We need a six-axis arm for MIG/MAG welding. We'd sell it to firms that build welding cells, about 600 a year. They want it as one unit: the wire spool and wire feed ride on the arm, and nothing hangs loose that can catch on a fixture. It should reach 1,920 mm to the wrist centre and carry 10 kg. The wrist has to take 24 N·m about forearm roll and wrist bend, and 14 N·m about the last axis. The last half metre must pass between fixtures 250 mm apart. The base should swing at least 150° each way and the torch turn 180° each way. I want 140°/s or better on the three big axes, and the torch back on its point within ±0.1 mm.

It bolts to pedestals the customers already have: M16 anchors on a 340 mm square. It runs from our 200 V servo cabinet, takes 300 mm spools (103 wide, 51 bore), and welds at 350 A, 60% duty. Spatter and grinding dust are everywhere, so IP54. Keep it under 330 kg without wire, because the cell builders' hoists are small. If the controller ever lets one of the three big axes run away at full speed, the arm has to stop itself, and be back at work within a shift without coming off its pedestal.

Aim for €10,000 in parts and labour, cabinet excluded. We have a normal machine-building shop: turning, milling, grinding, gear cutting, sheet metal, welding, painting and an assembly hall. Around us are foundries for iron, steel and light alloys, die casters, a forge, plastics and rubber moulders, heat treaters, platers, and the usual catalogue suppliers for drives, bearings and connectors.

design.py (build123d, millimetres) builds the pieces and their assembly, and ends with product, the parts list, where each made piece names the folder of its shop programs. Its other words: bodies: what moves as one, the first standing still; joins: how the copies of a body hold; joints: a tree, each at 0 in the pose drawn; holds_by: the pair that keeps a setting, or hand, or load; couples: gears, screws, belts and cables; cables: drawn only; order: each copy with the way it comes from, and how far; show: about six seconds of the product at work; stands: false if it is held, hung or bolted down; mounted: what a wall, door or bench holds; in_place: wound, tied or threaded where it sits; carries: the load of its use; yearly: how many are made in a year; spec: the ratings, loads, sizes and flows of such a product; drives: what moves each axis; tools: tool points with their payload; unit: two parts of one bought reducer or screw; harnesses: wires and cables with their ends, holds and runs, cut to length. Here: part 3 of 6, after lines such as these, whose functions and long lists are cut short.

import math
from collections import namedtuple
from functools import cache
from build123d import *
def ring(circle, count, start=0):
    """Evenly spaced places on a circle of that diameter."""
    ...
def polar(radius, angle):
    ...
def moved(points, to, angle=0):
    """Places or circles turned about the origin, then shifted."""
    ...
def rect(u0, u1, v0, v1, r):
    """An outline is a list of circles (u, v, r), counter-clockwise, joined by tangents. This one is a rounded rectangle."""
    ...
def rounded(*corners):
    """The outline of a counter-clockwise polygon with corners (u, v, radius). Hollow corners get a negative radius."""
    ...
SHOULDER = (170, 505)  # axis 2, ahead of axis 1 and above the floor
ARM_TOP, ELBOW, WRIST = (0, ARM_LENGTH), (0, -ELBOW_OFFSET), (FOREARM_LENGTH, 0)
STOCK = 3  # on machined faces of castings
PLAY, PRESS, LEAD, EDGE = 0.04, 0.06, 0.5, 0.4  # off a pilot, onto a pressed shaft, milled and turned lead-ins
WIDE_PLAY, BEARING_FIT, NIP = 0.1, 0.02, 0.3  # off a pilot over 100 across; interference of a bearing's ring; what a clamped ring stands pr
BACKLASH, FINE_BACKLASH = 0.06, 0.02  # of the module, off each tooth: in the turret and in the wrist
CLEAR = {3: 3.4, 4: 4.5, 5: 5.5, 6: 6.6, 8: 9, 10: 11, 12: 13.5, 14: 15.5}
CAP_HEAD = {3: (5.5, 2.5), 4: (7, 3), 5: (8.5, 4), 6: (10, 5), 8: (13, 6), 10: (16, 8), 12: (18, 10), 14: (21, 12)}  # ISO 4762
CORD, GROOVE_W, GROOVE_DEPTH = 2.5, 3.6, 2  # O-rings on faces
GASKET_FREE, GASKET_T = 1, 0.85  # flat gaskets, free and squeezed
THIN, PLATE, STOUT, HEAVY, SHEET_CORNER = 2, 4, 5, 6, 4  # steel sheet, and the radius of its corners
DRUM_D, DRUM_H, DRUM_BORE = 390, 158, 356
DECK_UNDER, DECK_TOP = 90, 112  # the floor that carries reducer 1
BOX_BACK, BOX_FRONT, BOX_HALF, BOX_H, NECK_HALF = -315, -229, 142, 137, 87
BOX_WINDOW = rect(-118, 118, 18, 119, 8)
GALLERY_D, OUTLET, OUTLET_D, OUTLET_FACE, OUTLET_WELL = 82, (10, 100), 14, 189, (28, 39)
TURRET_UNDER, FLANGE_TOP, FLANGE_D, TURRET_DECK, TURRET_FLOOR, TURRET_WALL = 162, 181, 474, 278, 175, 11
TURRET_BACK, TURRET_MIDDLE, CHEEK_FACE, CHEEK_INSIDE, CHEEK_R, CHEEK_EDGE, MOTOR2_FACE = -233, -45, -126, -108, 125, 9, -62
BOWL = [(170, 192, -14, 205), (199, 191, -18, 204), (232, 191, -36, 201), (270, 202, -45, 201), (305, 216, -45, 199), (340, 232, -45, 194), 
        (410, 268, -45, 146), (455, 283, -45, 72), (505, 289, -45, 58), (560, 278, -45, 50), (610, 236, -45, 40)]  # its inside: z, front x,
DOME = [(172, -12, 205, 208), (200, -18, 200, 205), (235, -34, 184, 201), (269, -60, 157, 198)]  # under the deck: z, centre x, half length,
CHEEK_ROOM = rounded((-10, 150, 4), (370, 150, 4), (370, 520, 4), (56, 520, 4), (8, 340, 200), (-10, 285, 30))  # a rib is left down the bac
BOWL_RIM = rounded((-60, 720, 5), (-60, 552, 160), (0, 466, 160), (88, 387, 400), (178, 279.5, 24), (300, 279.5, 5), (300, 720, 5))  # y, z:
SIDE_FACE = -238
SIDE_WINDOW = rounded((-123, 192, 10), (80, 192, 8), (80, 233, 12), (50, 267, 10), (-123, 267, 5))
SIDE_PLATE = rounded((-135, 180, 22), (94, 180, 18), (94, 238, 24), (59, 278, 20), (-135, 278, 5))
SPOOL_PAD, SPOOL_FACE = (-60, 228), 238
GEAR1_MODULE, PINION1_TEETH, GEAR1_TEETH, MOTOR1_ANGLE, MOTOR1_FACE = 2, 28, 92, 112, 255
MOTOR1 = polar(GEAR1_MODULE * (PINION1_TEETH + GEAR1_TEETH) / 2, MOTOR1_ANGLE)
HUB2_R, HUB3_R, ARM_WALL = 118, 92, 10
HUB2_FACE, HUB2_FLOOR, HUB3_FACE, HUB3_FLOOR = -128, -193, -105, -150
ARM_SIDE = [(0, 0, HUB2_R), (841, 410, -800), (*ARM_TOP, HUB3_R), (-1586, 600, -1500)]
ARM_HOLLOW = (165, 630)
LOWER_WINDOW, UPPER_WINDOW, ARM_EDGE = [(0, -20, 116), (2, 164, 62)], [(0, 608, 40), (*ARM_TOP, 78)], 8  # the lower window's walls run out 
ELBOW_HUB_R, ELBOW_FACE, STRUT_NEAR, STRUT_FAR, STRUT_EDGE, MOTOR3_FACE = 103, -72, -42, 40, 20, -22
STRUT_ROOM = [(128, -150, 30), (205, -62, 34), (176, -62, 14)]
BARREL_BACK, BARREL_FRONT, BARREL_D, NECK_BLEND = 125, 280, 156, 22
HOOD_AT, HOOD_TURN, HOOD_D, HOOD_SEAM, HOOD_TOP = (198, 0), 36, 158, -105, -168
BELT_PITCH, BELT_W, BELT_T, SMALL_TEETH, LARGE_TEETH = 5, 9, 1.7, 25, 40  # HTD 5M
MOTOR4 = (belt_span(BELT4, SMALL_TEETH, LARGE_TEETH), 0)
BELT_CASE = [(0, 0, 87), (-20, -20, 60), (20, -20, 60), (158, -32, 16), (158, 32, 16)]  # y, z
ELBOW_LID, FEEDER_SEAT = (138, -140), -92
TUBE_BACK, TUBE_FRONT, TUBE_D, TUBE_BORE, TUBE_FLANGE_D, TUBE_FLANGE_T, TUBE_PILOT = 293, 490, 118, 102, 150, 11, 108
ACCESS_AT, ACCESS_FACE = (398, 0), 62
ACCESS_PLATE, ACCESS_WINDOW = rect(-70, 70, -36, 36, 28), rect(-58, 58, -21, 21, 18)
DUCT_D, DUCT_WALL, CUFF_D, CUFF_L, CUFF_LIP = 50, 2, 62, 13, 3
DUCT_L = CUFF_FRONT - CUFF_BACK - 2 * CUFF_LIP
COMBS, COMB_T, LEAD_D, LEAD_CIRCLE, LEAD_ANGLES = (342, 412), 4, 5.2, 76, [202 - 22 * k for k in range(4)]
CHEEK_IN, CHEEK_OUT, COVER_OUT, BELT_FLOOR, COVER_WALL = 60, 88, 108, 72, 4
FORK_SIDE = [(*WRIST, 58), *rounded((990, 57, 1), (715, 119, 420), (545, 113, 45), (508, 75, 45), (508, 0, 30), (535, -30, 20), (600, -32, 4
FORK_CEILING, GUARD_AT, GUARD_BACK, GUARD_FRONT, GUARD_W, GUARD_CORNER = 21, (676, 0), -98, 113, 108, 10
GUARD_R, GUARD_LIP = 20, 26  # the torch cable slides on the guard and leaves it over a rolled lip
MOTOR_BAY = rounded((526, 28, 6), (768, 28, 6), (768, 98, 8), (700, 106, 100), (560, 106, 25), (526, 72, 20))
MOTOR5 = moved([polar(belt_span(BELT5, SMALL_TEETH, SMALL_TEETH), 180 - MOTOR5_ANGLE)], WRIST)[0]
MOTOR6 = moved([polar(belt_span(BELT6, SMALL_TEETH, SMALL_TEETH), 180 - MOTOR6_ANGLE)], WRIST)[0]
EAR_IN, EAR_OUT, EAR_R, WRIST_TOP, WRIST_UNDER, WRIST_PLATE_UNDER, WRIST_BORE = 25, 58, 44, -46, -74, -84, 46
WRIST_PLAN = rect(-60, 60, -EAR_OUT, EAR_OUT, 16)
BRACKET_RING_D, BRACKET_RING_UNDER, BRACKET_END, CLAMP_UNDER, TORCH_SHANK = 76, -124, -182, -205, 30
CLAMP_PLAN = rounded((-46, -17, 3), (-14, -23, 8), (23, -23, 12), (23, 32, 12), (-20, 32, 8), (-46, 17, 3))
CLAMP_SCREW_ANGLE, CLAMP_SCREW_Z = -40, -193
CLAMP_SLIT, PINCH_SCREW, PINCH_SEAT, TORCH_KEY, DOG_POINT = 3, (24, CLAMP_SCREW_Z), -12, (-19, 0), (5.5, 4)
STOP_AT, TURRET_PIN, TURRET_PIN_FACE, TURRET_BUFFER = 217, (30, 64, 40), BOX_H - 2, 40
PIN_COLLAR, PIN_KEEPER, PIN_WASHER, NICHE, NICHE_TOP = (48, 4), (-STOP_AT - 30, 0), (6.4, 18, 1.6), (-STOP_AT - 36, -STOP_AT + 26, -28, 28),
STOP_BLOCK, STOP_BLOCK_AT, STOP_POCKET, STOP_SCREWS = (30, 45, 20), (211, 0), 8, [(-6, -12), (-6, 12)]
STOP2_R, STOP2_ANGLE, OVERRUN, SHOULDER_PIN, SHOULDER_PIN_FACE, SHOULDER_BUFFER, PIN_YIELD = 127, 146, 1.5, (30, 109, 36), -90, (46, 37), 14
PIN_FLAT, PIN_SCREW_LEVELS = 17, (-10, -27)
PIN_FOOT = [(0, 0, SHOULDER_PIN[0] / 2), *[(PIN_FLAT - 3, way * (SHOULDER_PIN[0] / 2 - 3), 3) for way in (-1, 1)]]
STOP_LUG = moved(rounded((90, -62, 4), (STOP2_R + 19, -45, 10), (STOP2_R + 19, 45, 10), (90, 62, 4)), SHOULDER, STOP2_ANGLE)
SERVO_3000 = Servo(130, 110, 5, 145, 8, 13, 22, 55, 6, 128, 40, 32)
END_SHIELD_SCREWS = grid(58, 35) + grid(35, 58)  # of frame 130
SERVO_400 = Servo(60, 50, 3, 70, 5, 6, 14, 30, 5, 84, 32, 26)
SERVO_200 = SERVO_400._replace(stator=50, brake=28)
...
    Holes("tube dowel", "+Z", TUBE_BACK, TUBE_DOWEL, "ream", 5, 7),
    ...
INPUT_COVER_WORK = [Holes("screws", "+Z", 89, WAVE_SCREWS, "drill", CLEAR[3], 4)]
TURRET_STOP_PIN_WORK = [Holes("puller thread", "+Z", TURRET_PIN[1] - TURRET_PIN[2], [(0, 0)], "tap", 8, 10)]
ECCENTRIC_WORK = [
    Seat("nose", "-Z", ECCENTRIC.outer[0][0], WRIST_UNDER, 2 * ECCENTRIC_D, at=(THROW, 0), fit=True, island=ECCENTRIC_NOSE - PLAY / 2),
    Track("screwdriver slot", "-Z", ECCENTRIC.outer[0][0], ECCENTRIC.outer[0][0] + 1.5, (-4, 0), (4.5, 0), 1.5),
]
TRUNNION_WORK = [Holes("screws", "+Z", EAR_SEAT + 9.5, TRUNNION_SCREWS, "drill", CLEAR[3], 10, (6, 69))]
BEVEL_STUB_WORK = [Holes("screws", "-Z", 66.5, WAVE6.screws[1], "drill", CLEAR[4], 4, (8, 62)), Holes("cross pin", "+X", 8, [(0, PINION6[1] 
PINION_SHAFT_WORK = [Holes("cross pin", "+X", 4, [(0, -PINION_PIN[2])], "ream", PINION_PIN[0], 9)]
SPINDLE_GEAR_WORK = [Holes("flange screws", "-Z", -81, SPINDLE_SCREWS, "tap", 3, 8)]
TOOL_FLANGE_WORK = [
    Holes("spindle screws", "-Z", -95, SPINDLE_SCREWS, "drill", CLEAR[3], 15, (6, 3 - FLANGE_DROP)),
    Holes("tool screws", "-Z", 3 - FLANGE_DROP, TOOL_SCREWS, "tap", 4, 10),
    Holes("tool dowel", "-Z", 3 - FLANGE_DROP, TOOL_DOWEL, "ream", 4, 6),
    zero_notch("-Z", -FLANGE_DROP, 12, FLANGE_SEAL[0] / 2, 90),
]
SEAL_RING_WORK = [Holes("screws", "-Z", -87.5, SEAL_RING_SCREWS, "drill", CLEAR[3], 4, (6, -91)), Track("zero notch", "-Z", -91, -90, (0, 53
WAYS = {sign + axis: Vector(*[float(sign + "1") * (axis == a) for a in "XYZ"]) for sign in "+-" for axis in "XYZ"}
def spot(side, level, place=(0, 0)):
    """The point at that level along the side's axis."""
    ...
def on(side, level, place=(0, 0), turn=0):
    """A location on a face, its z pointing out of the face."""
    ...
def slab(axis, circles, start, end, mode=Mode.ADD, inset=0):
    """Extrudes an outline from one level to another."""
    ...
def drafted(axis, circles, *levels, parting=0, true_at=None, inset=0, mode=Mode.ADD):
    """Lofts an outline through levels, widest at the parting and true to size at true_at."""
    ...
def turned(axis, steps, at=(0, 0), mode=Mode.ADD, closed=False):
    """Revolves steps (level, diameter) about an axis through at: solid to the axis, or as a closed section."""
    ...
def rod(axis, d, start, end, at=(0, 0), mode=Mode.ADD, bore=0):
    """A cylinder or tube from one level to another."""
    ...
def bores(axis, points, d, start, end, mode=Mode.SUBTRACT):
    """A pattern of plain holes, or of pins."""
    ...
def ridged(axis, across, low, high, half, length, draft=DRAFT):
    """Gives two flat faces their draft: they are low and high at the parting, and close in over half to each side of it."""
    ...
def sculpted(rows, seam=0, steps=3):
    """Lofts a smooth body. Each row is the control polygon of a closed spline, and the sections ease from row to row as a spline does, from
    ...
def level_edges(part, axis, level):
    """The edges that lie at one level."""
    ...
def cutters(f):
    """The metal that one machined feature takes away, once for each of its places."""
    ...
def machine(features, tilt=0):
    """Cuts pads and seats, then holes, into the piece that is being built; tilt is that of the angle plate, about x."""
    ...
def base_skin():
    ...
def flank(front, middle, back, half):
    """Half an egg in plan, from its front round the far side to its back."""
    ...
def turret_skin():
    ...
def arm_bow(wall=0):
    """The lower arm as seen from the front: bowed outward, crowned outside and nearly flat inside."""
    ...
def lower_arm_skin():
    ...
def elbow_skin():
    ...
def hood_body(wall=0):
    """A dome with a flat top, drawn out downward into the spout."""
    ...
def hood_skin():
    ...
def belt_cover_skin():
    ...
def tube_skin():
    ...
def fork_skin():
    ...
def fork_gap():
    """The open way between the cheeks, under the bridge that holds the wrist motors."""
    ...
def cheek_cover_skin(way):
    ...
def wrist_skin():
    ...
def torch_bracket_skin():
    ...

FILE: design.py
# ---- Rooms inside the castings; where they run out through a wall they are the prints of their cores

@cache
def base_room():
    with BuildPart() as room:
        turned("Z", [(-30, DRUM_BORE - 3), (0, DRUM_BORE), (DECK_UNDER - 3, DRUM_BORE - 2), (DECK_UNDER + 2, DRUM_BORE - 12)])
        turned("Z", [(DECK_UNDER - STOCK, 168), (DECK_UNDER + 3, 176)], mode=Mode.SUBTRACT)
        slab("Z", rect(*area((-36, 50, -12, 12), BASE_BRIDGE), 8), DECK_UNDER - STOCK, DECK_UNDER + 3, Mode.SUBTRACT)
        slab("X", rect(-72, 72, 12, DECK_UNDER - 4, 8), BOX_FRONT - 20, -150)
        slab("X", rect(-72, 72, 60, 121, 8), BOX_FRONT - 20, -198)
        slab("X", rect(-128, 128, 12, 125, 8), BOX_BACK + 14, BOX_FRONT - 14)
        rod("Z", 56, DECK_UNDER - 1, BOX_H, (-STOP_AT, 0), Mode.SUBTRACT)
        rod("Z", 18, DECK_TOP, BOX_H, PIN_KEEPER, Mode.SUBTRACT)
        rod("Y", 2 * OUTLET_D, 80, DRUM_D / 2, OUTLET, Mode.SUBTRACT)
        rod("Z", 58, DECK_UNDER - 10, DECK_TOP + 2 * STOCK)
        turned("Z", [(DECK_TOP + 2 * STOCK, 58), (DECK_TOP + 30, 54)])
        slab("X", BOX_WINDOW, BOX_BACK - 20, BOX_BACK + 20)
    return room.part


def turret_bosses():
    with BuildPart() as bosses:
        turned("Z", [(TURRET_UNDER, 276), (TURRET_FLOOR + 12, 262), (TURRET_FLOOR + 26, 222), (ROOF1 - 5, 220), (ROOF1, 210), (ROOF1, 122), (MOTOR1_FACE + STOCK, TOWER_FLANGE_D + 2)])
        turned("Z", [(TURRET_UNDER, 128), (222, 128), (234, 168), (MOTOR1_FACE + STOCK, 168)], MOTOR1)
        slab("Z", rect(*area((-10, 10, -34, 34), TURRET_BRIDGE), 8), TURRET_UNDER, TURRET_BRIDGE_Z + STOCK)
        slab("Z", rect(*area((-28, 14, -32, 32), STOP_BLOCK_AT), 8), TURRET_UNDER, 204)
        slab("Z", rect(*NICHE, 10), TURRET_UNDER, NICHE_TOP + TURRET_WALL, inset=-TURRET_WALL)
        for x, y, z, _ in EYE_BOLTS:
            slab("Z", [(x, y, 21)] + [(1.2 * x, 1.2 * y, 32)] * (y > 0), z - EYE_BOSS, z + STOCK)  # the far ones grow out of the wall
        slab("Y", rect(20, 32, TURRET_UNDER, 290, 3), CHEEK_FACE + 2, -60)
        slab("Y", rect(-8, 240, TURRET_UNDER, 296, 3), CHEEK_FACE + 3, CHEEK_INSIDE)
    return bosses.part


def stop_lug():
    with BuildPart() as lug:
        slab("Y", STOP_LUG, SHOULDER_PIN_FACE - 2, SHOULDER_PIN_FACE + SHOULDER_PIN[2], inset=-2)
    return lug.part


def bowl():
    rows = []
    for z, front, middle, half in BOWL:
        far = flank(front, middle, TURRET_BACK + TURRET_WALL, half)
        rear = [(x, -y) for x, y in flank(front, middle, TURRET_BACK + TURRET_WALL, max(half, 200))[-2:-6:-1]]
        rows.append([Vector(x, y, z) for x, y in (*far, *rear, (0, -190), (front - 40, -190), (front - 7 - max(250 - z, 0) / 3, CHEEK_FACE), (front - 1, CHEEK_FACE / 2))])
    return sculpted(rows, seam=-4)


def dome():
    """The room under the deck, on the near side of the cheek."""
    with BuildPart() as body:
        for z, x, half_x, half_y in DOME:
            with BuildSketch(Plane.XY.offset(z)), Locations((x, 0)):
                Ellipse(half_y, half_x, rotation=90)
        loft()
        split(bisect_by=Plane.XZ.offset(-CHEEK_INSIDE))
    return body.part


def turret_hollow():
    """Inside the bowl: behind the cheek, round the shoulder's boss, and open upward behind the cheek's back edge."""
    with BuildPart() as hollow:
        slab("Y", CHEEK_ROOM, CHEEK_INSIDE, MOTOR2_FACE + STOCK)
        rod("Y", 2 * CHEEK_R - 8, CHEEK_FACE, MOTOR2_FACE + STOCK, SHOULDER, Mode.SUBTRACT)
        slab("Y", rounded((-260, 150, 5), (10, 150, 5), (10, 272, 2), (-36, 272, 4), (-36, 300, 4), (-260, 300, 5)), CHEEK_INSIDE, MOTOR2_FACE + STOCK)
        slab("Y", rect(-260, 370, 150, 600, 5), MOTOR2_FACE + STOCK, 230)
        add(bowl(), mode=Mode.INTERSECT)
    return hollow.part


@cache
def turret_room():
    with BuildPart() as room:
        add([turret_hollow(), dome()])
        split(bisect_by=Plane.XY.offset(TURRET_FLOOR + 1))
        slab("Y", SIDE_WINDOW, SIDE_FACE - 2 * STOCK, -130)
        add([turret_bosses(), stop_lug()], mode=Mode.SUBTRACT)
        turned("Z", [(TURRET_UNDER - 14, 193), (GEAR_BEARING_Z, 193), (GEAR_BEARING_Z, 70), (260, 70)])
        rod("Z", 103, 189, 270, MOTOR1)
        turned("Y", [(CHEEK_FACE - 25, 215), (CASE2_SEAT - STOCK, 217.5), (CASE2_SEAT - STOCK, 179), (CASE2_SEAT + 13, 179), (CASE2_SEAT + 13, 162), (-85, 162), (-85, 46), (-50, 46)], SHOULDER)
    return room.part


def turret_opening():
    with BuildPart() as opening:
        slab("X", BOWL_RIM, -80, 340)
        add(stop_lug(), mode=Mode.SUBTRACT)
    return opening.part


def arm_window(outline, floor, gutter, pad_d, pad_at):
    """The screws' face is milled on a pad; round it the cast floor lies lower by the gutter."""
    with BuildPart() as window:
        slab("Y", outline, floor + gutter, -330)
        fillet(level_edges(window, "Y", floor + gutter), 4)
        turned("Y", [(floor + gutter + 1, pad_d + 6), (floor - STOCK, pad_d)], pad_at, Mode.SUBTRACT)
        slab("X", rect(-174, -100, 540, 626, 3), -60, 60, Mode.SUBTRACT)  # spares the inner wall where the arm bows out
        ridged("Z", 1, -322, 0, 130, 900)
    return window.part


@cache
def lower_arm_room():
    with BuildPart() as room:
        slab("Y", ARM_SIDE, -320, -80, inset=ARM_WALL)
        slab("Y", rect(-130, 130, *ARM_HOLLOW, 5), -320, -80, Mode.INTERSECT)
        add(arm_bow(ARM_WALL + 1), mode=Mode.INTERSECT)
        add([arm_window(LOWER_WINDOW, HUB2_FLOOR, 0, 172, (0, 0)), arm_window(UPPER_WINDOW, HUB3_FLOOR, 3, 130, ARM_TOP)])
        slab("Y", rect(*area((-10, 10, -32, 32), ARM_BRIDGE), 7), ARM_BRIDGE_Y - STOCK, -90, Mode.SUBTRACT)
    return room.part


def hub_room(d, floor, at):
    with BuildPart() as room:
        turned("Y", [(floor + 3 + STOCK, d), (-72, d), (-69, 0)], at)
    return room.part


def lower_arm_hub_rooms():
    return [hub_room(182, CARRIER2_FACE, (0, 0)), hub_room(156, CARRIER3_FACE, ARM_TOP)]


@cache
def elbow_room():
    """The chamber in which the wrist wires loop round the hollow shaft, and the way from it down the strut."""
    with BuildPart() as room:
        turned("X", [(88, 0), (90, 116), (164, 116), (172, 132), (315, 132), (317, 0)])
        slab("Y", rect(168, 248, -48, 48, 30), -90, -20)
        turned("Y", [(HOOD_SEAM - 30, 125), (-92, 128), (-84, 116)], HOOD_AT)
        slab("Y", STRUT_ROOM, STRUT_NEAR + 9, STRUT_FAR - 11)
        turned("Y", [(10, 47), (STRUT_FAR + 30, 44)], ELBOW_LID)
    return room.part


def elbow_hub_room():
    with BuildPart() as room:
        turned("Y", [(ELBOW_FACE - 28, 151), (ELBOW_FACE + 15, 154), (ELBOW_FACE + 15, 138), (-46, 138), (-46, 46), (MOTOR3_FACE + STOCK, 46), (MOTOR3_FACE + STOCK, 178), (0, 182), (STRUT_FAR + 25, 178)], ELBOW)
    return room.part


@cache
def hood_room():
    with BuildPart() as room:
        add(hood_body(5))
        slab("Y", rect(-90, 90, -125, 90, 5), HOOD_SEAM - 5, HOOD_SEAM + 10, Mode.SUBTRACT)
        slab("Y", rect(-60, 60, -125, -102, 5), HOOD_TOP, HOOD_SEAM, Mode.SUBTRACT)
        turned("Y", [(HOOD_SEAM - 8, 126), (HOOD_SEAM + STOCK, 126), (HOOD_SEAM + 25, 124)])
        bores("Y", HOOD_SCREWS, 19, HOOD_TOP, HOOD_SEAM - 1)
    return room.part


@cache
def belt_cover_room():
    with BuildPart() as room:
        slab("X", BELT_CASE, BARREL_BACK + 2 * STOCK, BARREL_BACK - 19, inset=5)
        slab("X", [(0, 0, 37.5), (*MOTOR4, 25.5)], BARREL_BACK - 15, BARREL_BACK - 34)
        rod("X", 48, BARREL_BACK - 39, 95.5, mode=Mode.SUBTRACT)
        bores("X", BELT_COVER_SCREWS, 14, BARREL_BACK - 25, BARREL_BACK + 10)
    return room.part


@cache
def tube_room():
    with BuildPart() as room:
        turned("X", [(TUBE_BACK - 37, 0), (TUBE_BACK - 35, TUBE_BORE), (TUBE_FRONT + 35, TUBE_BORE), (TUBE_FRONT + 37, 0)])
        drafted("Y", moved(ACCESS_WINDOW, ACCESS_AT), -85, 0, 85, true_at=ACCESS_FACE)
    return room.part


@cache
def fork_room():
    with BuildPart() as room:
        add(fork_gap())
        turned("X", [(TUBE_FRONT - 41, 0), (TUBE_FRONT - 40, 56), (TUBE_FRONT - 3, 56), (TUBE_FRONT + 22, 40), (540, 40)])  # flared, so that the torch cable meets no edge
        drafted("Y", [(*WRIST, 35.5)], -112, 0, 112, true_at=CHEEK_OUT)
    return room.part


@cache
def motor_bay():
    with BuildPart() as room:
        slab("Y", MOTOR_BAY, -CHEEK_IN, CHEEK_IN)
        for motor in (MOTOR5, MOTOR6):
            drafted("Y", rect(*area((-28, 28, -26, 26), motor), 8), -100, 0, 100, true_at=BELT_FLOOR)
    return room.part


@cache
def cheek_cover_room(way):
    with BuildPart() as room:
        slab("Y", FORK_SIDE, way * (CHEEK_OUT - 2 * STOCK), way * (COVER_OUT - COVER_WALL), inset=COVER_WALL + 0.5)
        fillet(level_edges(room, "Y", way * (COVER_OUT - COVER_WALL)), 5)
        rod("Y", 48, way * (COVER_OUT - COVER_WALL - 1.5), way * COVER_OUT, WRIST, Mode.SUBTRACT)
        bores("Y", COVER_SCREWS, 14, way * (CHEEK_OUT - 10), way * COVER_OUT)
    return room.part


# ---- Castings

def make_base():
    with BuildPart() as base:
        add(base_skin())
        add(base_room(), mode=Mode.SUBTRACT)
        machine(BASE_WORK)
    return base.part

def shoulder_pin_faces(out):
    """Where the screws of the shoulder's stop pin pass, that far out from its axis."""
    return [on("-Y", SHOULDER_PIN_FACE, SHOULDER, STOP2_ANGLE) * on("+X", STOP2_R + out, (0, z)) for z in PIN_SCREW_LEVELS]


def pin_thread_mouths():
    return shoulder_pin_faces(1 - SHOULDER_PIN[0] / 2)


def make_turret():
    with BuildPart() as turret:
        add(turret_skin())
        add(turret_room(), mode=Mode.SUBTRACT)
        add(turret_opening(), mode=Mode.SUBTRACT)
        machine(TURRET_WORK)
        add([mouth * cutters(PIN_THREADS)[0] for mouth in pin_thread_mouths()], mode=Mode.SUBTRACT, clean=False)
    return turret.part


def make_lower_arm():
    with BuildPart() as arm:
        add(lower_arm_skin())
        add([lower_arm_room(), *lower_arm_hub_rooms()], mode=Mode.SUBTRACT)
        machine(ARM_WORK)
        for slope, work in SADDLE_WORK:
            machine(work, slope)
    return arm.part


def make_elbow_housing():
    with BuildPart() as elbow:
        add(elbow_skin())
        add([elbow_room(), elbow_hub_room()], mode=Mode.SUBTRACT)
        machine(ELBOW_WORK)
    return elbow.part


def make_cable_hood():
    with BuildPart() as hood:
        add(hood_skin())
        add(hood_room(), mode=Mode.SUBTRACT)
        machine(HOOD_WORK)
    return hood.part


def make_belt_cover():
    with BuildPart() as cover:
        add(belt_cover_skin())
        add(belt_cover_room(), mode=Mode.SUBTRACT)
        machine(BELT_COVER_WORK)
    return cover.part


def make_forearm_tube():
    with BuildPart() as tube:
        add(tube_skin())
        add(tube_room(), mode=Mode.SUBTRACT)
        machine(TUBE_WORK)
    return tube.part


def make_fork():
    with BuildPart() as fork:
        add(fork_skin())
        add([fork_room(), motor_bay()], mode=Mode.SUBTRACT)
        bores("Y", BAY_VENTS, 8, -CHEEK_OUT, CHEEK_OUT)
        machine(FORK_WORK)
    return fork.part


def cheek_cover(way):
    with BuildPart() as cover:
        add(cheek_cover_skin(way))
        add(cheek_cover_room(way), mode=Mode.SUBTRACT)
        machine(CHEEK_COVER_WORK[way])
    return cover.part


def make_near_cheek_cover():
    return cheek_cover(-1)


def make_far_cheek_cover():
    return cheek_cover(1)


def make_wrist_body():
    with BuildPart() as wrist:
        add(wrist_skin())
        machine(WRIST_WORK)
    return wrist.part


def make_torch_bracket():
    with BuildPart() as bracket:
        add(torch_bracket_skin())
        machine(TORCH_BRACKET_WORK)
    return bracket.part


# ---- Milled and sawn pieces

def make_wrist_plate():
    with BuildPart() as plate:
        slab("Z", WRIST_PLAN, WRIST_PLATE_UNDER, WRIST_UNDER)
        machine(WRIST_PLATE_WORK)
    return plate.part


def cross_hole(d, z, angle=0):
    """A tapped hole from the outside to the axis."""
    with Locations(Rot(0, 0, angle) * on("+X", 0, (0, z))):
        Cylinder(d / 2, 60, align=(Align.CENTER, Align.CENTER, Align.MIN), mode=Mode.SUBTRACT)


def make_torch_clamp():
    with BuildPart() as clamp:
        slab("Z", CLAMP_PLAN, CLAMP_UNDER, BRACKET_END)
        machine(TORCH_CLAMP_WORK)
        cross_hole(8, CLAMP_SCREW_Z, CLAMP_SCREW_ANGLE)
    return clamp.part


def make_stop_block():
    """It lies in a pocket, whose walls take the blow."""
    width, length, height = STOP_BLOCK
    with BuildPart() as block:
        Box(width, length - WIDE_PLAY, height, align=(Align.CENTER, Align.CENTER, Align.MAX))
        with Locations(STOP_SCREWS):
            Hole(CLEAR[10] / 2)
    return block.part


def make_torch_duct():
    return make_ring(DUCT_D - 2 * DUCT_WALL, DUCT_D, DUCT_L)


def make_tower_tube():
    return make_ring(TOWER_D - 2 * TOWER_WALL, TOWER_D, TOWER_L)


def make_feeder_insulator():
    x0, x1, y0, y1 = INSULATOR
    with BuildPart() as plate:
        with BuildSketch(), Locations(((x0 + x1) / 2, 0)):
            Rectangle(x1 - x0, y1 - y0)
        extrude(amount=INSULATOR_T)
        bores("Z", FEEDER_SCREWS, BUSH_D + 0.2, 0, INSULATOR_T)
    return plate.part


# ---- Turned pieces

def contour(steps, way, nose=None):
    """The corners (z, diameter) of a row of steps, each edge broken; way is 1 outside and -1 inside."""
    corners = []
    for k, (z0, z1, d) in enumerate(steps):
        for z, beside, inward in ((z0, steps[k - 1] if k else None, 1), (z1, steps[k + 1] if k + 1 < len(steps) else None, -1)):
            edge = beside is None or way * (d - beside[2]) > 1
            corners += [(z, d - way * 2 * EDGE), (z + inward * EDGE, d)][::inward] if edge else [(z, d)]
    if nose:
        corners[-2:] = [(z1 - nose[0], d), (z1, nose[1])]
    return corners


def lathe(shape):
    turned("Z", contour(shape.outer, 1, shape.nose) + contour(shape.inner, -1)[::-1], closed=bool(shape.inner))


def tooth_outline(module, teeth, thinner, over=0):
    """Involute teeth of 20 degrees, one on +x; over carries the flanks past the tip circle."""
    pitch, slant = module * teeth / 2, math.radians(20)
    base, root, tip = pitch * math.cos(slant), pitch - 1.25 * module, pitch + module + over

    def half(r):
        angle = math.acos(min(base / r, 1))
        return math.degrees((math.pi / 2 - thinner) / teeth + math.tan(slant) - slant - math.tan(angle) + angle)

    radii = [root, *[pitch + k * module for k in (-0.8, -0.55, -0.4, -0.2, 0, 0.5)], tip]
    flanks = [[Vector(polar(r, 360 * k / teeth + way * half(r))) for r in radii[::-way]] for k in range(teeth) for way in (-1, 1)]
    return Wire([edge for a, b in zip(flanks, flanks[1:] + flanks[:1]) for edge in (Edge.make_spline(a), Edge.make_line(a[-1], b[0]))])


def cut_teeth(module, teeth, z, width, thinner=BACKLASH):
    gaps = Face(Wire.make_circle(module * (teeth / 2 + 2)), [tooth_outline(module, teeth, thinner, over=0.1)])
    extrude(Pos(0, 0, z) * gaps, width, dir=(0, 0, 1), mode=Mode.SUBTRACT)


def keyway(shaft, key):
    """Width of a DIN 6885 keyway, and how far it reaches from the axis."""
    return key, shaft / 2 + {5: 2.3, 6: 2.8}[key]


def cut_keyway(shaft, key, start, end):
    width, reach = keyway(shaft, key)
    with Locations((reach / 2, 0, (start + end) / 2)):
        Box(reach, width, abs(end - start), mode=Mode.SUBTRACT)


def turned_piece(shape, work=()):
    with BuildPart() as piece:
        lathe(shape)
        machine(work)
    return piece.part


def make_cable_sleeve():
    return turned_piece(CABLE_SLEEVE, CABLE_SLEEVE_WORK)


def make_centre_gear():
    with BuildPart() as gear:
        lathe(CENTRE_GEAR)
        machine(CENTRE_GEAR_WORK)
        cut_teeth(GEAR1_MODULE, GEAR1_TEETH, 0, GEAR1_W)
    return gear.part


def make_turret_pinion():
    with BuildPart() as pinion:
        lathe(PINION1)
        cut_keyway(SERVO_3000.shaft, SERVO_3000.key, *PINION1.inner[0][:2])
        cut_teeth(GEAR1_MODULE, PINION1_TEETH, -1, GEAR1_W + 2)
    return pinion.part


def make_hollow_shaft():
    return turned_piece(HOLLOW_SHAFT, HOLLOW_SHAFT_WORK)


def make_forearm_hub():
    return turned_piece(FOREARM_HUB, FOREARM_HUB_WORK)


def make_guard_tube():
    return turned_piece(GUARD_TUBE)


def pulley(shape, teeth, screws):
    with BuildPart() as wheel:
        lathe(shape)
        with BuildSketch(Plane.XY.offset(PULLEY_RIM)), PolarLocations(pulley_d(teeth) / 2, teeth):
            SlotOverall(2 * PULLEY_DEPTH, PULLEY_GROOVE)
        extrude(amount=PULLEY_W, mode=Mode.SUBTRACT)
        for angle in screws:
            cross_hole(4, SET_SCREW_Z, angle)
    return wheel.part


def make_small_pulley():
    with BuildPart() as wheel:
        add(pulley(SMALL_PULLEY, SMALL_TEETH, [0]))
        cut_keyway(SERVO_400.shaft, SERVO_400.key, 0, PULLEY_W)
    return wheel.part


def make_large_pulley():
    return pulley(LARGE_PULLEY, LARGE_TEETH, LARGE_PULLEY_SCREWS)


def make_input_cover():
    return turned_piece(INPUT_COVER, INPUT_COVER_WORK)


def make_mesh_eccentric():
    return turned_piece(ECCENTRIC, ECCENTRIC_WORK)


def make_turret_stop_pin():
    return turned_piece(TURRET_STOP_PIN, TURRET_STOP_PIN_WORK)


def make_shoulder_stop_pin():
    d, length, foot = SHOULDER_PIN
    with BuildPart() as pin:
        slab("Z", PIN_FOOT, -foot, 0)
        with Locations((0, 0, (length - foot) / 2)):
            Cylinder(d / 2, length - foot)
        chamfer(level_edges(pin, "Z", length - foot), EDGE)
        bores("X", [(0, z) for z in PIN_SCREW_LEVELS], CLEAR[10], -PIN_FLAT, PIN_FLAT)
    return pin.part


def make_trunnion():
    return turned_piece(TRUNNION, TRUNNION_WORK)


def make_bevel_stub():
    return turned_piece(BEVEL_STUB, BEVEL_STUB_WORK)


def make_pinion_shaft():
    with BuildPart() as shaft:
        lathe(PINION_SHAFT)
        machine(PINION_SHAFT_WORK)
        cut_teeth(1, PINION6_TEETH, GEAR6_Z, GEAR6_W, FINE_BACKLASH)
    return shaft.part


def make_pinion_spacer():
    return turned_piece(PINION_SPACER)


def make_outer_spacer():
    return turned_piece(OUTER_SPACER)


def make_spindle_gear():
    with BuildPart() as gear:
        lathe(SPINDLE_GEAR)
        machine(SPINDLE_GEAR_WORK)
        cut_teeth(1, GEAR6_TEETH, GEAR6_Z, GEAR6_W, FINE_BACKLASH)
    return gear.part


def make_tool_flange():
    return turned_piece(TOOL_FLANGE, TOOL_FLANGE_WORK)


def make_bearing_retainer():
    return turned_piece(SEAL_RING, SEAL_RING_WORK)


# ---- Sheet pieces: a blank is its thickness, its outline and the outlines of its holes

def holes(points, d):
    return [[(*p, d / 2)] for p in points]


FLOOR_BLANK = (THIN, [(0, 0, 190)], holes(FLOOR_SCREWS, CLEAR[4]))
PANEL_BLANK = (PLATE, rect(-134, 134, 2, 135, 5), [
    *[moved(rect(-17.5, 17.5, -33, 33, 2), p) for p in (POWER_SOCKET, SIGNAL_SOCKET)],
    *holes(PANEL_SCREWS, CLEAR[5]), *holes([WELD_SOCKET], 32.4), *holes([FEEDER_SOCKET], 20.4), *holes(GAS_FITTINGS, FITTING_HOLE), moved(HATCH_WINDOW, BOARD_AT)])
PANEL_TAPS = [(4, [p for at in (POWER_SOCKET, SIGNAL_SOCKET) for p in moved(SOCKET_SCREWS, at)]), (3, moved(HATCH_SCREWS, BOARD_AT)), (5, [EARTH_SCREW])]
HATCH_BLANK, HATCH_TAPS = (PLATE, HATCH, holes(HATCH_SCREWS, CLEAR[3])), [(3, BOARD_SCREWS)]  # the board and its cells come out on it
SIDE_BLANK = (PLATE, SIDE_PLATE, holes(SIDE_SCREWS, CLEAR[4]) + holes(GLANDS[:1], 32.4) + holes(GLANDS[1:], 25.4))
DECK_BLANK = (THIN, DECK_COVER, holes(DECK_SCREWS, CLEAR[4]) + holes([EYE_BOLTS[2][:2]], 37))
TOWER_BLANK = (PLATE, [(0, 0, TOWER_FLANGE_D / 2)], holes(TOWER_SCREWS, CLEAR[5]) + holes([(0, 0)], TOWER_D + 0.2))
SHIM_BLANK = (SHIM, [(0, 0, WAVE_D / 2 - 0.1)], holes(WAVE_SCREWS, 3.2) + holes([(0, 0)], PIVOT_BEARING[1]))  # picked from 0.3 to 0.8 thick when the bevels are meshed
ACCESS_BLANK = (THIN, ACCESS_PLATE, holes(ACCESS_SCREWS, CLEAR[4]))
ACCESS_GASKET_BLANK = (GASKET_T, ACCESS_PLATE, [ACCESS_WINDOW, *holes(ACCESS_SCREWS, CLEAR[4])])
# Each lead is pressed into its keyhole between two lips.
KEYHOLE = [(LEAD_CIRCLE / 2 + 4.5, -4, 2), (LEAD_CIRCLE / 2, 0, -LEAD_D / 2), (LEAD_CIRCLE / 2 + 4.5, 4, 2)]
COMB_ENDS = [(*polar(LEAD_CIRCLE / 2 + 2.5, angle), 4) for angle in (LEAD_ANGLES[-1] - 12, LEAD_ANGLES[0] + 12)]
COMB_BLANK = (COMB_T, [(0, 0, CUFF_D / 2), COMB_ENDS[0], *[c for angle in LEAD_ANGLES[::-1] for c in moved(KEYHOLE, (0, 0), angle)], COMB_ENDS[1]], holes([(0, 0)], DUCT_D - 1))
LID_BLANK = (THIN, [(0, 0, 36)], holes(LID_SCREWS, CLEAR[4]) + holes([(0, 0)], 40))
MOTOR_BLANK = (HEAVY, MOTOR_PLATE, holes([(0, 0)], SERVO_400.pilot + 0.3) + [[(x - 1.5, y, 2.25), (x + 1.5, y, 2.25)] for x, y in PLATE_SCREWS])  # slots tension the belt
MOTOR_TAPS = [(SERVO_400.screw, ring(SERVO_400.circle, 4, 45))]
FEEDER_BRACKET_HOLES = [(CLEAR[6], FEEDER_BRACKET_SCREWS), (BUSH_D + 0.2, FEEDER_SCREWS), (8.4, [SENSOR_SOCKET]), (FITTING_HOLE, [AIR_COUPLING])]
FEEDER_BRACKET_TAPS = [(5, moved(BRIDGE_FEET, FEEDER_BRIDGE))]


def flat_piece(blank, taps=()):
    thickness, outline, cutouts = blank
    with BuildPart() as plate:
        slab("Z", outline, 0, thickness)
        for cutout in cutouts:
            slab("Z", cutout, 0, thickness, Mode.SUBTRACT)
        for size, points in taps:
            bores("Z", points, size, 0, thickness)
    return plate.part


def make_floor_plate():
    return flat_piece(FLOOR_BLANK)


def make_connector_plate():
    return flat_piece(PANEL_BLANK, PANEL_TAPS)


def make_battery_hatch():
    return flat_piece(HATCH_BLANK, HATCH_TAPS)


def make_side_plate():
    return flat_piece(SIDE_BLANK)


def make_deck_cover():
    return flat_piece(DECK_BLANK)


def make_tower_flange():
    return flat_piece(TOWER_BLANK)


def make_cable_guard():
    t, half = THIN, GUARD_W / 2
    with BuildPart() as guard:
        bent_section("Y", [(GUARD_BACK, 0, 0), (GUARD_FRONT, 0, GUARD_R), (GUARD_FRONT, -GUARD_LIP, 0), (GUARD_FRONT + t, -GUARD_LIP, 0), (GUARD_FRONT + t, t, GUARD_R + t), (GUARD_BACK, t, 0)], -half, half)
        fillet(guard.edges().filter_by(Axis.Z).group_by(Axis.X)[0], GUARD_CORNER)
        fillet(guard.edges().filter_by(Axis.X).group_by(Axis.Z)[0], SHEET_CORNER)
        bores("Z", GUARD_SCREWS, CLEAR[4], 0, t)
    return guard.part


def make_bevel_shim():
    return flat_piece(SHIM_BLANK)


def make_access_plate():
    return flat_piece(ACCESS_BLANK)


def make_access_gasket():
    return flat_piece(ACCESS_GASKET_BLANK)


def make_lead_comb():
    return flat_piece(COMB_BLANK)


def make_elbow_lid():
    return flat_piece(LID_BLANK)


def make_motor_plate():
    return flat_piece(MOTOR_BLANK, MOTOR_TAPS)


def make_tie_bridge():
    """A hat of strip steel; the harness lies along its crown and is tied to it."""
    t, crown, end = BRIDGE_T, BRIDGE_CROWN / 2, BRIDGE_L / 2
    half = [(crown - t, BRIDGE_H - t, t), (crown - t, 0, 2 * t), (end, 0, 0), (end, t, 0), (crown, t, t), (crown, BRIDGE_H, 2 * t)]
    with BuildPart() as bridge:
        bent_section("Y", half + [(-x, z, r) for x, z, r in half[::-1]], -BRIDGE_W / 2, BRIDGE_W / 2)
        fillet(bridge.edges().filter_by(Axis.Z).group_by(Axis.Z)[0], SHEET_CORNER)
        bores("Z", BRIDGE_FEET, CLEAR[5], 0, t)
    return bridge.part


def bent_section(axis, corners, start, end):
    """Extrudes the section of a bent sheet; corners are (u, v, radius)."""
    section = Face(Wire.make_polygon([spot(axis, start, c) for c in corners]))
    for corner in corners:
        if corner[2]:
            section = section.fillet_2d(corner[2], [section.vertices().sort_by_distance(spot(axis, start, corner))[0]])
    extrude(section, end - start, dir=WAYS["+" + axis])


def feeder_bracket_outline(far):
    return rect(*FEEDER_PLATE[:3], far, SHEET_CORNER)


def make_feeder_bracket():
    (x0, x1, _, y1), t = FEEDER_PLATE, STOUT
    with BuildPart() as bracket:
        bent_section("X", [(-y1, 0, 0), (y1 - t, 0, t), (y1 - t, -FEEDER_LIP, 0), (y1, -FEEDER_LIP, 0), (y1, t, 2 * t), (-y1, t, 0)], x0, x1)
        fillet(bracket.edges().filter_by(Axis.Y).group_by(Axis.Z)[0], SHEET_CORNER)
        slab("Z", feeder_bracket_outline(y1 + FEEDER_LIP), -FEEDER_LIP, t, Mode.INTERSECT)
        for d, points in FEEDER_BRACKET_HOLES + FEEDER_BRACKET_TAPS:
            bores("Z", points, d, 0, t)
    return bracket.part


def spool_arm_outline(top):
    back, front = SPOOL_LIP_X
    return rounded((-112, 196, 10), (-8, 196, 10), (-8, 262, 20), (-180, 440, 80), (front, 520, 30), (front, top, SHEET_CORNER), (back, top, SHEET_CORNER), (back, 420, 60))


def make_spool_arm():
    t, top = HEAVY, SPOOL_TOP
    with BuildPart() as arm:
        bent_section("X", [(0, 190, 0), (t, 190, 0), (t, top - t, SPOOL_BEND), (SPOOL_LIP, top - t, 0), (SPOOL_LIP, top, 0), (0, top, SPOOL_BEND + t)], -330, 0)
        slab("Y", spool_arm_outline(top + SPOOL_LIP), -1, SPOOL_LIP + 1, Mode.INTERSECT)
        fillet(arm.edges().filter_by(Axis.Z).group_by(Axis.Y)[-1], SHEET_CORNER)
        bores("Y", SPOOL_SCREWS, CLEAR[8], 0, t)
        bores("Y", [SPOOL_AT], CLEAR[12], 0, t)
        bores("Z", [(CONDUIT_START[0], CONDUIT_START[1] - SPOOL_FACE)], FITTING_HOLE, top - t, top)
    return arm.part


def make_battery_board():
    with BuildPart() as board:
        with BuildSketch():
            Rectangle(*BOARD_SIZE)
            with Locations(BOARD_SCREWS):
                Circle(1.6, mode=Mode.SUBTRACT)
            with Locations(CELL_PEGS):
                Circle(1.3, mode=Mode.SUBTRACT)
        extrude(amount=BOARD_T)
    return board.part


# ---- Bought: motors. The face is at z = 0, the shaft points up and the sockets look along +y.

def servo_case(m, start, end):
    """The ribbed case, relieved at its corners for the screws."""
    half, head = m.frame / 2, CAP_HEAD[m.screw][0] / 2
    notch = round(m.circle / 8 ** 0.5 - head - 1)
    ribs = [corner for v in (-0.55, 0, 0.55) for corner in ((half, v * notch - 3), (half - 2, v * notch - 2), (half - 2, v * notch + 2), (half, v * notch + 3))]
    quarter = [(half, -notch), *ribs * (m.frame > 100), (half, notch), (notch + head / 2, notch), (notch, notch + head / 2)]
    extrude(Face(Wire.make_polygon([(*p, start) for k in range(4) for p in moved(quarter, (0, 0), 90 * k)])), end - start, dir=(0, 0, 1))


def sockets(m):
    """Mouths of the power and the encoder socket, and their diameters."""
    tail = m.stator + m.brake + m.encoder / 2
    if m.frame > 100:
        return ((0, m.frame / 2 + 10, -m.stator - m.brake / 2), 24), ((0, 52, -tail), 18)
    return ((-9.5, 27, -tail), 15), ((9.5, 27, -tail), 15)


def socket_boss(mouth, d, root):
    x, y, z = mouth
    rod("Y", d, root, y, (x, z))


def make_stator(m):
    half = m.frame / 2
    with BuildPart() as stator:
        slab("Z", rect(-half, half, -half, half, 20 if m.frame > 100 else 6), -m.flange, 0)
        servo_case(m, -m.stator, -m.flange)
        rod("Z", m.pilot - PLAY, 0, m.pilot_h)
        bores("Z", ring(m.circle, 4, 45), CLEAR[m.screw], -m.flange, 0)
        turned("Z", [(m.pilot_h, m.shaft + 6.06), (-m.flange, m.shaft + 6.06), (-m.flange, half + 1), (8 - m.stator, half + 1), (8 - m.stator, m.shaft + 0.06), (-m.stator, m.shaft + 0.06)], mode=Mode.SUBTRACT)
    return stator.part


def fitted_key(shaft, key, start, end):
    reach = keyway(shaft, key)[1] - 0.3
    with Locations((reach / 2, 0, (start + end) / 2)):
        Box(reach, key - PLAY, end - start)


def make_rotor(m):
    back, core = -m.stator - m.brake, m.frame / 2
    with BuildPart() as rotor:
        turned("Z", [(back - 14, 8), (back + 4, 8), (back + 4, m.shaft), (back + 12, m.shaft), (back + 12, core), (back + 18, core), (back + 18, m.shaft), (10 - m.stator, m.shaft),
                     (10 - m.stator, core), (-m.flange - 2, core), (-m.flange - 2, m.shaft + 6), (m.pilot_h + 1, m.shaft + 6), (m.pilot_h + 1, m.shaft - PLAY),
                     (m.shaft_l - LEAD, m.shaft - PLAY), (m.shaft_l, m.shaft - 1)])
        fitted_key(m.shaft, m.key, m.pilot_h + 9, m.shaft_l - 1)
        if m.frame > 100:
            rod("Z", 8, m.shaft_l - 20, m.shaft_l, mode=Mode.SUBTRACT)
    return rotor.part


def make_brake(m):
    back = -m.stator - m.brake
    with BuildPart() as brake:
        servo_case(m, back, -m.stator)
        if m.frame > 100:
            socket_boss(*sockets(m)[0], 50)
            with Locations([(*p, back) for p in END_SHIELD_SCREWS]):
                add(make_cap_screw(5, 10), rotation=(180, 0, 0))
        rod("Z", m.shaft + 1, back, -m.stator, mode=Mode.SUBTRACT)
        rod("Z", m.frame / 2 + 2, back + 11.8, back + 18.2, mode=Mode.SUBTRACT)
    return brake.part

def make_encoder(m):
    back, half = -m.stator - m.brake, 42 if m.frame > 100 else 20
    with BuildPart() as encoder:
        slab("Z", rect(-half, half, -half, half, half / 2 - 7), back - m.encoder, back)
        fillet(level_edges(encoder, "Z", back - m.encoder), 2)
        for mouth, d in sockets(m)[m.frame > 100:]:
            socket_boss(mouth, d, half - 4)
        rod("Z", 8.06, back - 15, back, mode=Mode.SUBTRACT)
    return encoder.part


# ---- Bought: cycloidal reducers. The carrier's face is at z = 0; teeth, lobes and rollers are left off, and discs and cranks ride with the carrier

def make_cycloid_case(r):
    spigot, bore = r.spigot - PLAY, r.carrier + PLAY
    with BuildPart() as case:
        lathe(Turning([(4, r.flange_from, spigot), (r.flange_from, r.flange_to, r.outside), (r.flange_to, r.length, spigot)], [(4, r.length, bore)]))
        bores("Z", r.case_screws[1], CLEAR[r.case_screws[0]], r.flange_from, r.flange_to)
    return case.part


def posts(r):
    circle, count, start = r.cranks
    return ring((r.carrier + r.bore) / 2, count, start + 180 / count)


def planet(r):
    """Diameter and level of the planet gears."""
    return r.cranks[0] - r.sun - 0.6, r.length + 0.2 if r is RV100C else 4


def make_cycloid_carrier(r):
    with BuildPart() as carrier:
        lathe(Turning([(0, 26, r.carrier - PLAY)], [(0, 26, r.bore)]))
        bores("Z", posts(r), 30, 26, r.length - 14, Mode.ADD)
        rod("Z", r.carrier - PLAY, r.length - 14, r.length - 1, bore=r.bore)
        bores("Z", ring(*r.cranks), 20, 14, r.length)
        bores("Z", r.carrier_screws[1], r.carrier_screws[0], 0, CARRIER_THREAD)
        if r is RV100C:
            rod("Z", 90, 0, 3.5, mode=Mode.SUBTRACT)
            rod("Z", r.sun + 0.06, 53.9, r.length, mode=Mode.SUBTRACT)
        else:
            bores("Z", ring(*r.cranks), planet(r)[0] + 2, 0, 14)
    return carrier.part


def make_cycloid_disc(r):
    thick = (r.length - 40) / 2
    with BuildPart() as disc:
        rod("Z", r.carrier - 3, 0.2, thick - 0.2, bore=r.bore + 2)
        bores("Z", posts(r), 35, 0, thick)
        bores("Z", ring(*r.cranks), 20, 0, thick)
    return disc.part


def make_cycloid_crank(r):
    d, z = planet(r)
    with BuildPart() as crank:
        rod("Z", 20, min(z, 14), max(z, r.length - 1))
        rod("Z", d, z, z + 8)
    return crank.part


def make_centre_input():
    """The hollow input gear of reducer 1, at its own height."""
    top = GEAR_BEARING_Z + GEAR_BEARING[2]
    with BuildPart() as gear:
        lathe(Turning([(DECK_TOP + 54, GEAR1_Z - 8, RV100C.sun), (GEAR1_Z - 8, GEAR1_Z, 116), (GEAR1_Z, GEAR_BEARING_Z, 82 - PLAY), (GEAR_BEARING_Z, top, GEAR_BEARING[0])], [(DECK_TOP + 54, top, 68)]))
        bores("Z", GEAR_SCREWS, 5, GEAR1_Z - 8, GEAR1_Z)
    return gear.part


def make_input_gear(r, reach):
    """In the motor's frame; reach is from the motor's face to the carrier's."""
    m = SERVO_3000
    with BuildPart() as gear:
        lathe(Turning([(m.pilot_h + 1, m.shaft_l + 8, INPUT_D), (m.shaft_l + 8, reach - 4, r.sun)],
                      [(m.pilot_h + 1, m.shaft_l + 1, m.shaft), (m.shaft_l + 1, m.shaft_l + 14, CLEAR[8]), (m.shaft_l + 14, reach - 4, 14)]))
        cut_keyway(m.shaft, m.key, 0, m.shaft_l + 1)
    return gear.part


# ---- Bought: strain wave units with their crossed roller bearings, each at its own level

def make_wave4_case():
    back = BARREL_BACK - WAVE4_FLANGE
    with BuildPart() as case:
        lathe(Turning([(back - 2, back, 70), (back, BARREL_BACK, WAVE4_D), (BARREL_BACK, 151, WAVE4_SPIGOT - PLAY)], [(back - 2, 120, WAVE4_HUB + PLAY), (120, 151, 110.06)]))
        rod("Z", 81.4, 120, 146, bore=80)  # flexspline
        bores("Z", WAVE4_SCREWS, CLEAR[5], back, BARREL_BACK)
    return case.part


def make_wave4_output():
    with BuildPart() as output:
        lathe(Turning([(120.2, WAVE4_OUT, 110)], [(120.2, 148, 82), (148, WAVE4_OUT, 60)]))
        bores("Z", WAVE4_OUT_SCREWS, 6, WAVE4_OUT - 11, WAVE4_OUT)
    return output.part


def make_wave4_generator():
    return turned_piece(Turning([(PULLEY4_X - PULLEY_W, 133, WAVE4_HUB - PLAY), (133, 146, 79.8), (146, 156, WAVE4_HUB)], [(PULLEY4_X - PULLEY_W, 156, WAVE4_BORE)]))


def make_wave_case(w):
    with BuildPart() as case:
        lathe(Turning([(w.front, w.seat, 77.6), (w.seat, WAVE_BACK, WAVE_D - PLAY)], [(w.front, INPUT_BEARING_Y, w.out_d + PLAY), (INPUT_BEARING_Y, WAVE_BACK, 32)]))
        bores("Z", WAVE_SCREWS, CLEAR[3], w.seat, WAVE_BACK)
    return case.part


def make_wave_output(w):
    back = INPUT_BEARING_Y - 0.2
    with BuildPart() as output:
        lathe(Turning([(w.out, w.out + 1, w.out_d - 6), (w.out + 1, back, w.out_d - PLAY)] if w is WAVE6 else [(w.out, back, w.out_d - PLAY)], [(w.out, w.generator - 0.5, WAVE_PILOT), (w.generator - 0.5, back, 51)]))
        bores("Z", w.screws[1], w.screws[0], w.out, w.generator - 1)
    return output.part


def make_wave_generator(w):
    """It is ordered with a through shaft, which runs in the tail bearing and the input bearing."""
    m, end, tail, seat = SERVO_200, PULLEY5_Y + PULLEY_W - 1, w.tail + TAIL_BEARING[2], INPUT_BEARING_Y
    with BuildPart() as generator:
        lathe(Turning([(w.tail, tail, TAIL_BEARING[0] + BEARING_FIT / 2), (tail, w.generator, 10), (w.generator, seat - 1, 50), (seat - 1, seat, 18),
                       (seat, seat + INPUT_BEARING[2], INPUT_BEARING[0] + BEARING_FIT / 2), (seat + INPUT_BEARING[2], end, m.shaft - PLAY)]))
        add(make_pulley_key(), mode=Mode.SUBTRACT)
    return generator.part


def make_pulley_key():
    """DIN 6885 A, 5 x 5 x 10; it goes in after the input bearing."""
    top = keyway(SERVO_200.shaft, SERVO_200.key)[1] - 0.3
    with BuildPart() as key:
        slab("X", [(0, PULLEY5_Y + z, (SERVO_200.key - PLAY) / 2) for z in (3.5, 8.5)], top - SERVO_200.key, top)
    return key.part


def make_bevel(teeth, mate, shift, back, bore, pin):
    """A bought bevel gear with spherical involute teeth of 20 degrees, its cone's tip at the origin. Its hub is as wide as its pin is long."""
    cone, reach, inner, slant = math.atan2(teeth, mate), BEVEL_MODULE * math.hypot(teeth, mate) / 2, 0.67, math.radians(20)
    along, up = Vector(math.sin(cone), 0, math.cos(cone)), Vector(math.cos(cone), 0, -math.sin(cone)) * BEVEL_MODULE
    base = math.asin(math.sin(cone) * math.cos(slant))

    def unrolled(slope):
        return math.acos(math.cos(slope) / math.cos(base)) / math.sin(base) - math.acos(math.tan(base) / math.tan(slope)) if slope > base else 0

    def flank_point(height, way):
        slope = cone + math.atan(height * BEVEL_MODULE / reach)
        half = (math.pi / 2 - 2 * shift * math.tan(slant) + BEVEL_BACKLASH / BEVEL_MODULE / 2) / teeth + unrolled(slope) - unrolled(cone)
        ray = Vector(math.sin(slope) * math.cos(half), way * math.sin(slope) * math.sin(half), math.cos(slope))
        return ray * (reach / ray.dot(along))

    def gap(size):
        a, b = ([flank_point(shift - 1.25 + 0.2 * k, way) * size for k in range(15)][::way] for way in (1, -1))
        return Wire([Edge.make_spline(a), Edge.make_line(a[-1], b[0]), Edge.make_spline(b), Edge.make_line(b[-1], a[0])])

    rim = [(along * reach + up * (shift + h)) * k for k, h in ((inner, -1.7), (inner, 1), (1, 1), (1, -1.7))]
    with BuildPart() as gear:
        turned("Z", [*[(p.Z, 2 * p.X) for p in rim], (rim[-1].Z, pin[1]), (back, pin[1])])
        with PolarLocations(0, teeth):
            add(Solid.make_loft([gap(inner - 0.05), gap(1.05)], ruled=True), mode=Mode.SUBTRACT)
        rod("Z", bore, back - 12, back, mode=Mode.SUBTRACT)
        rod("X", pin[0], -pin[1], pin[1], (0, pin[2]), Mode.SUBTRACT)
    return gear.part


def make_belt(a, teeth_a, b, teeth_b):
    """Its teeth are left off"""
    path = [(*a, pulley_d(teeth_a) / 2), (*b, pulley_d(teeth_b) / 2)]
    with BuildPart() as belt:
        slab("Z", path, 0, BELT_W, inset=-BELT_T)
        slab("Z", path, 0, BELT_W, Mode.SUBTRACT)
    return belt.part


# ---- Bought: bearings, seals and fasteners

def make_race(bearing, outer):
    """The row of balls is drawn as a ridge in the outer ring, which runs in the inner ring's groove"""
    bore, outside, width = bearing
    split, track = (bore + share * (outside - bore) for share in (0.35, 0.29))
    with BuildPart() as race:
        if outer:
            rod("Z", outside, 0, width, bore=split + 0.06)
            rod("Z", outside, 0.3 * width, 0.7 * width, bore=track + 0.06)
        else:
            rod("Z", split, 0, width, bore=bore)
            rod("Z", outside, 0.3 * width - 0.03, 0.7 * width + 0.03, bore=track, mode=Mode.SUBTRACT)
    return race.part


def make_lip_seal(seal):
    bore, outside, width = seal
    wall = (outside - bore) / 3
    with BuildPart() as lip:
        turned("Z", [(0, bore + 1), (0, outside), (width, outside), (width, outside - wall), (1.5, outside - wall), (1.5, bore + wall), (width - 1, bore + wall), (width - 1, bore), (width - 2, bore)], closed=True)
    return lip.part


def make_wave_spring():
    """Three waves, drawn 0.1 into the ring and the shoulder that it presses on."""
    bore, outside, strip, fitted = WAVE_SPRING
    rise = fitted - strip
    rims = [Edge.make_spline([Vector(*polar(d / 2, a), rise / 2 + polar(rise / 2 + 0.1, 3 * a)[0]) for a in range(0, 360, 10)], periodic=True, parameters=list(range(37))) for d in (bore, outside)]
    with BuildPart() as spring:
        add(Solid.extrude(Face.make_surface_from_curves(*rims), (0, 0, strip)))
    return spring.part


def make_o_ring(bore):
    with BuildPart() as o_ring:
        Torus((bore + CORD) / 2, CORD / 2)
    return o_ring.part


def hexagon(across, start, end, mode=Mode.ADD):
    extrude(Face(Wire.make_polygon([(*p, start) for p in ring(across / math.cos(math.pi / 6), 6)])), end - start, dir=(0, 0, 1), mode=mode)


@cache
def make_cap_screw(d, length):
    head, key = CAP_HEAD[d]
    with BuildPart() as screw:
        turned("Z", [(-length, d - 0.8), (0.4 - length, d), (0, d), (0, head), (0.9 * d, head), (d, head - 0.2 * d)])
        hexagon(key, 0.45 * d, d, Mode.SUBTRACT)
    return screw.part


@cache
def make_button_screw(d, length):
    head, high, key = {3: (5.7, 1.65, 2), 4: (7.6, 2.2, 2.5), 5: (9.5, 2.75, 3), 8: (14, 4.4, 5), 10: (17.5, 5.5, 6)}[d]
    with BuildPart() as screw:
        turned("Z", [(-length, d - 0.8), (0.4 - length, d), (0, d), (0, head), (0.15 * high, head), (0.65 * high, 0.76 * head), (high, 0.45 * head)])
        hexagon(key, 0.4 * high, high, Mode.SUBTRACT)
    return screw.part


@cache
def make_set_screw(d, length):
    with BuildPart() as screw:
        turned("Z", [(-length, d - 0.8), (0.4 - length, d), (0, d)])
        hexagon(d / 2, -d / 2, 0, Mode.SUBTRACT)
    return screw.part


def make_ring(bore, outside, width):
    """A washer, cap or dowel."""
    with BuildPart() as piece:
        rod("Z", outside, 0, width, bore=bore)
    return piece.part


@cache
def make_dowel(d, length):
    """Ground to m6, and so tight in a reamed hole."""
    return turned_piece(Turning([(0, length, d + BEARING_FIT / (2 if d < 10 else 1))]))


def make_dog_screw():
    with BuildPart() as screw:
        add(make_set_screw(8, 12))
        rod("Z", DOG_POINT[0], -12 - DOG_POINT[1], -12)
    return screw.part


def make_nut(d, across, high):
    with BuildPart() as nut:
        hexagon(across, 0, high)
        rod("Z", d, 0, high, mode=Mode.SUBTRACT)
    return nut.part


def make_hatch_gasket():
    return flat_piece((GASKET_T, HATCH, [HATCH_WINDOW, *holes(HATCH_SCREWS, CLEAR[3])]))


def make_insulating_bush():
    with BuildPart() as bush:
        turned("Z", [(BUSH_FLANGE, 6.2), (BUSH_FLANGE, 16), (0, 16), (0, BUSH_D), (-STOUT - 2, BUSH_D), (-STOUT - 2, 6.2)], closed=True)
    return bush.part


def make_board_spacer():
    with BuildPart() as spacer:
        hexagon(5.5, 0, BOARD_LIFT)
        rod("Z", 3, -PLATE, 0)
        rod("Z", 3, 2, BOARD_LIFT, mode=Mode.SUBTRACT)
    return spacer.part


@cache
def make_eye_bolt():
    with BuildPart() as bolt:
        turned("Z", [(-27, 16), (0, 16), (0, 35), (6, 35), (12, 21)])
        with Locations(on("-Y", 0, (0, 32))):
            Torus(24.5, 7)
    return bolt.part


# ---- Bought: glands, clips and sockets. The outer face of the wall is at z = 0.

def make_gland(thread, across, bore, wall=PLATE):
    with BuildPart() as gland:
        turned("Z", [(-wall - 7, thread), (0, thread), (0, across - 2), (0.55 * across, across - 2), (0.65 * across, bore + 4)])
        hexagon(across, 0, 5)
        hexagon(across, 0.25 * across + 2, 0.5 * across)
        rod("Z", bore, 2, across, mode=Mode.SUBTRACT)
        rod("Z", min(bore, thread - 4), -wall - 7, 2, mode=Mode.SUBTRACT)
    return gland.part


def make_panel_socket(thread, across, bore):
    with BuildPart() as socket:
        add(make_gland(thread, across, bore))
        rod("Z", bore + 1, -PLATE - 7, 0)
    return socket.part


def make_feeder_insert():
    with BuildPart() as insert:
        rod("Z", 16, -PLATE - 7, 7)
        rod("Z", 19, 1, 4)
    return insert.part


def make_feeder_socket():
    with BuildPart() as socket:
        add(make_gland(20, 27, 16))
        add(make_feeder_insert(), mode=Mode.SUBTRACT)
    return socket.part
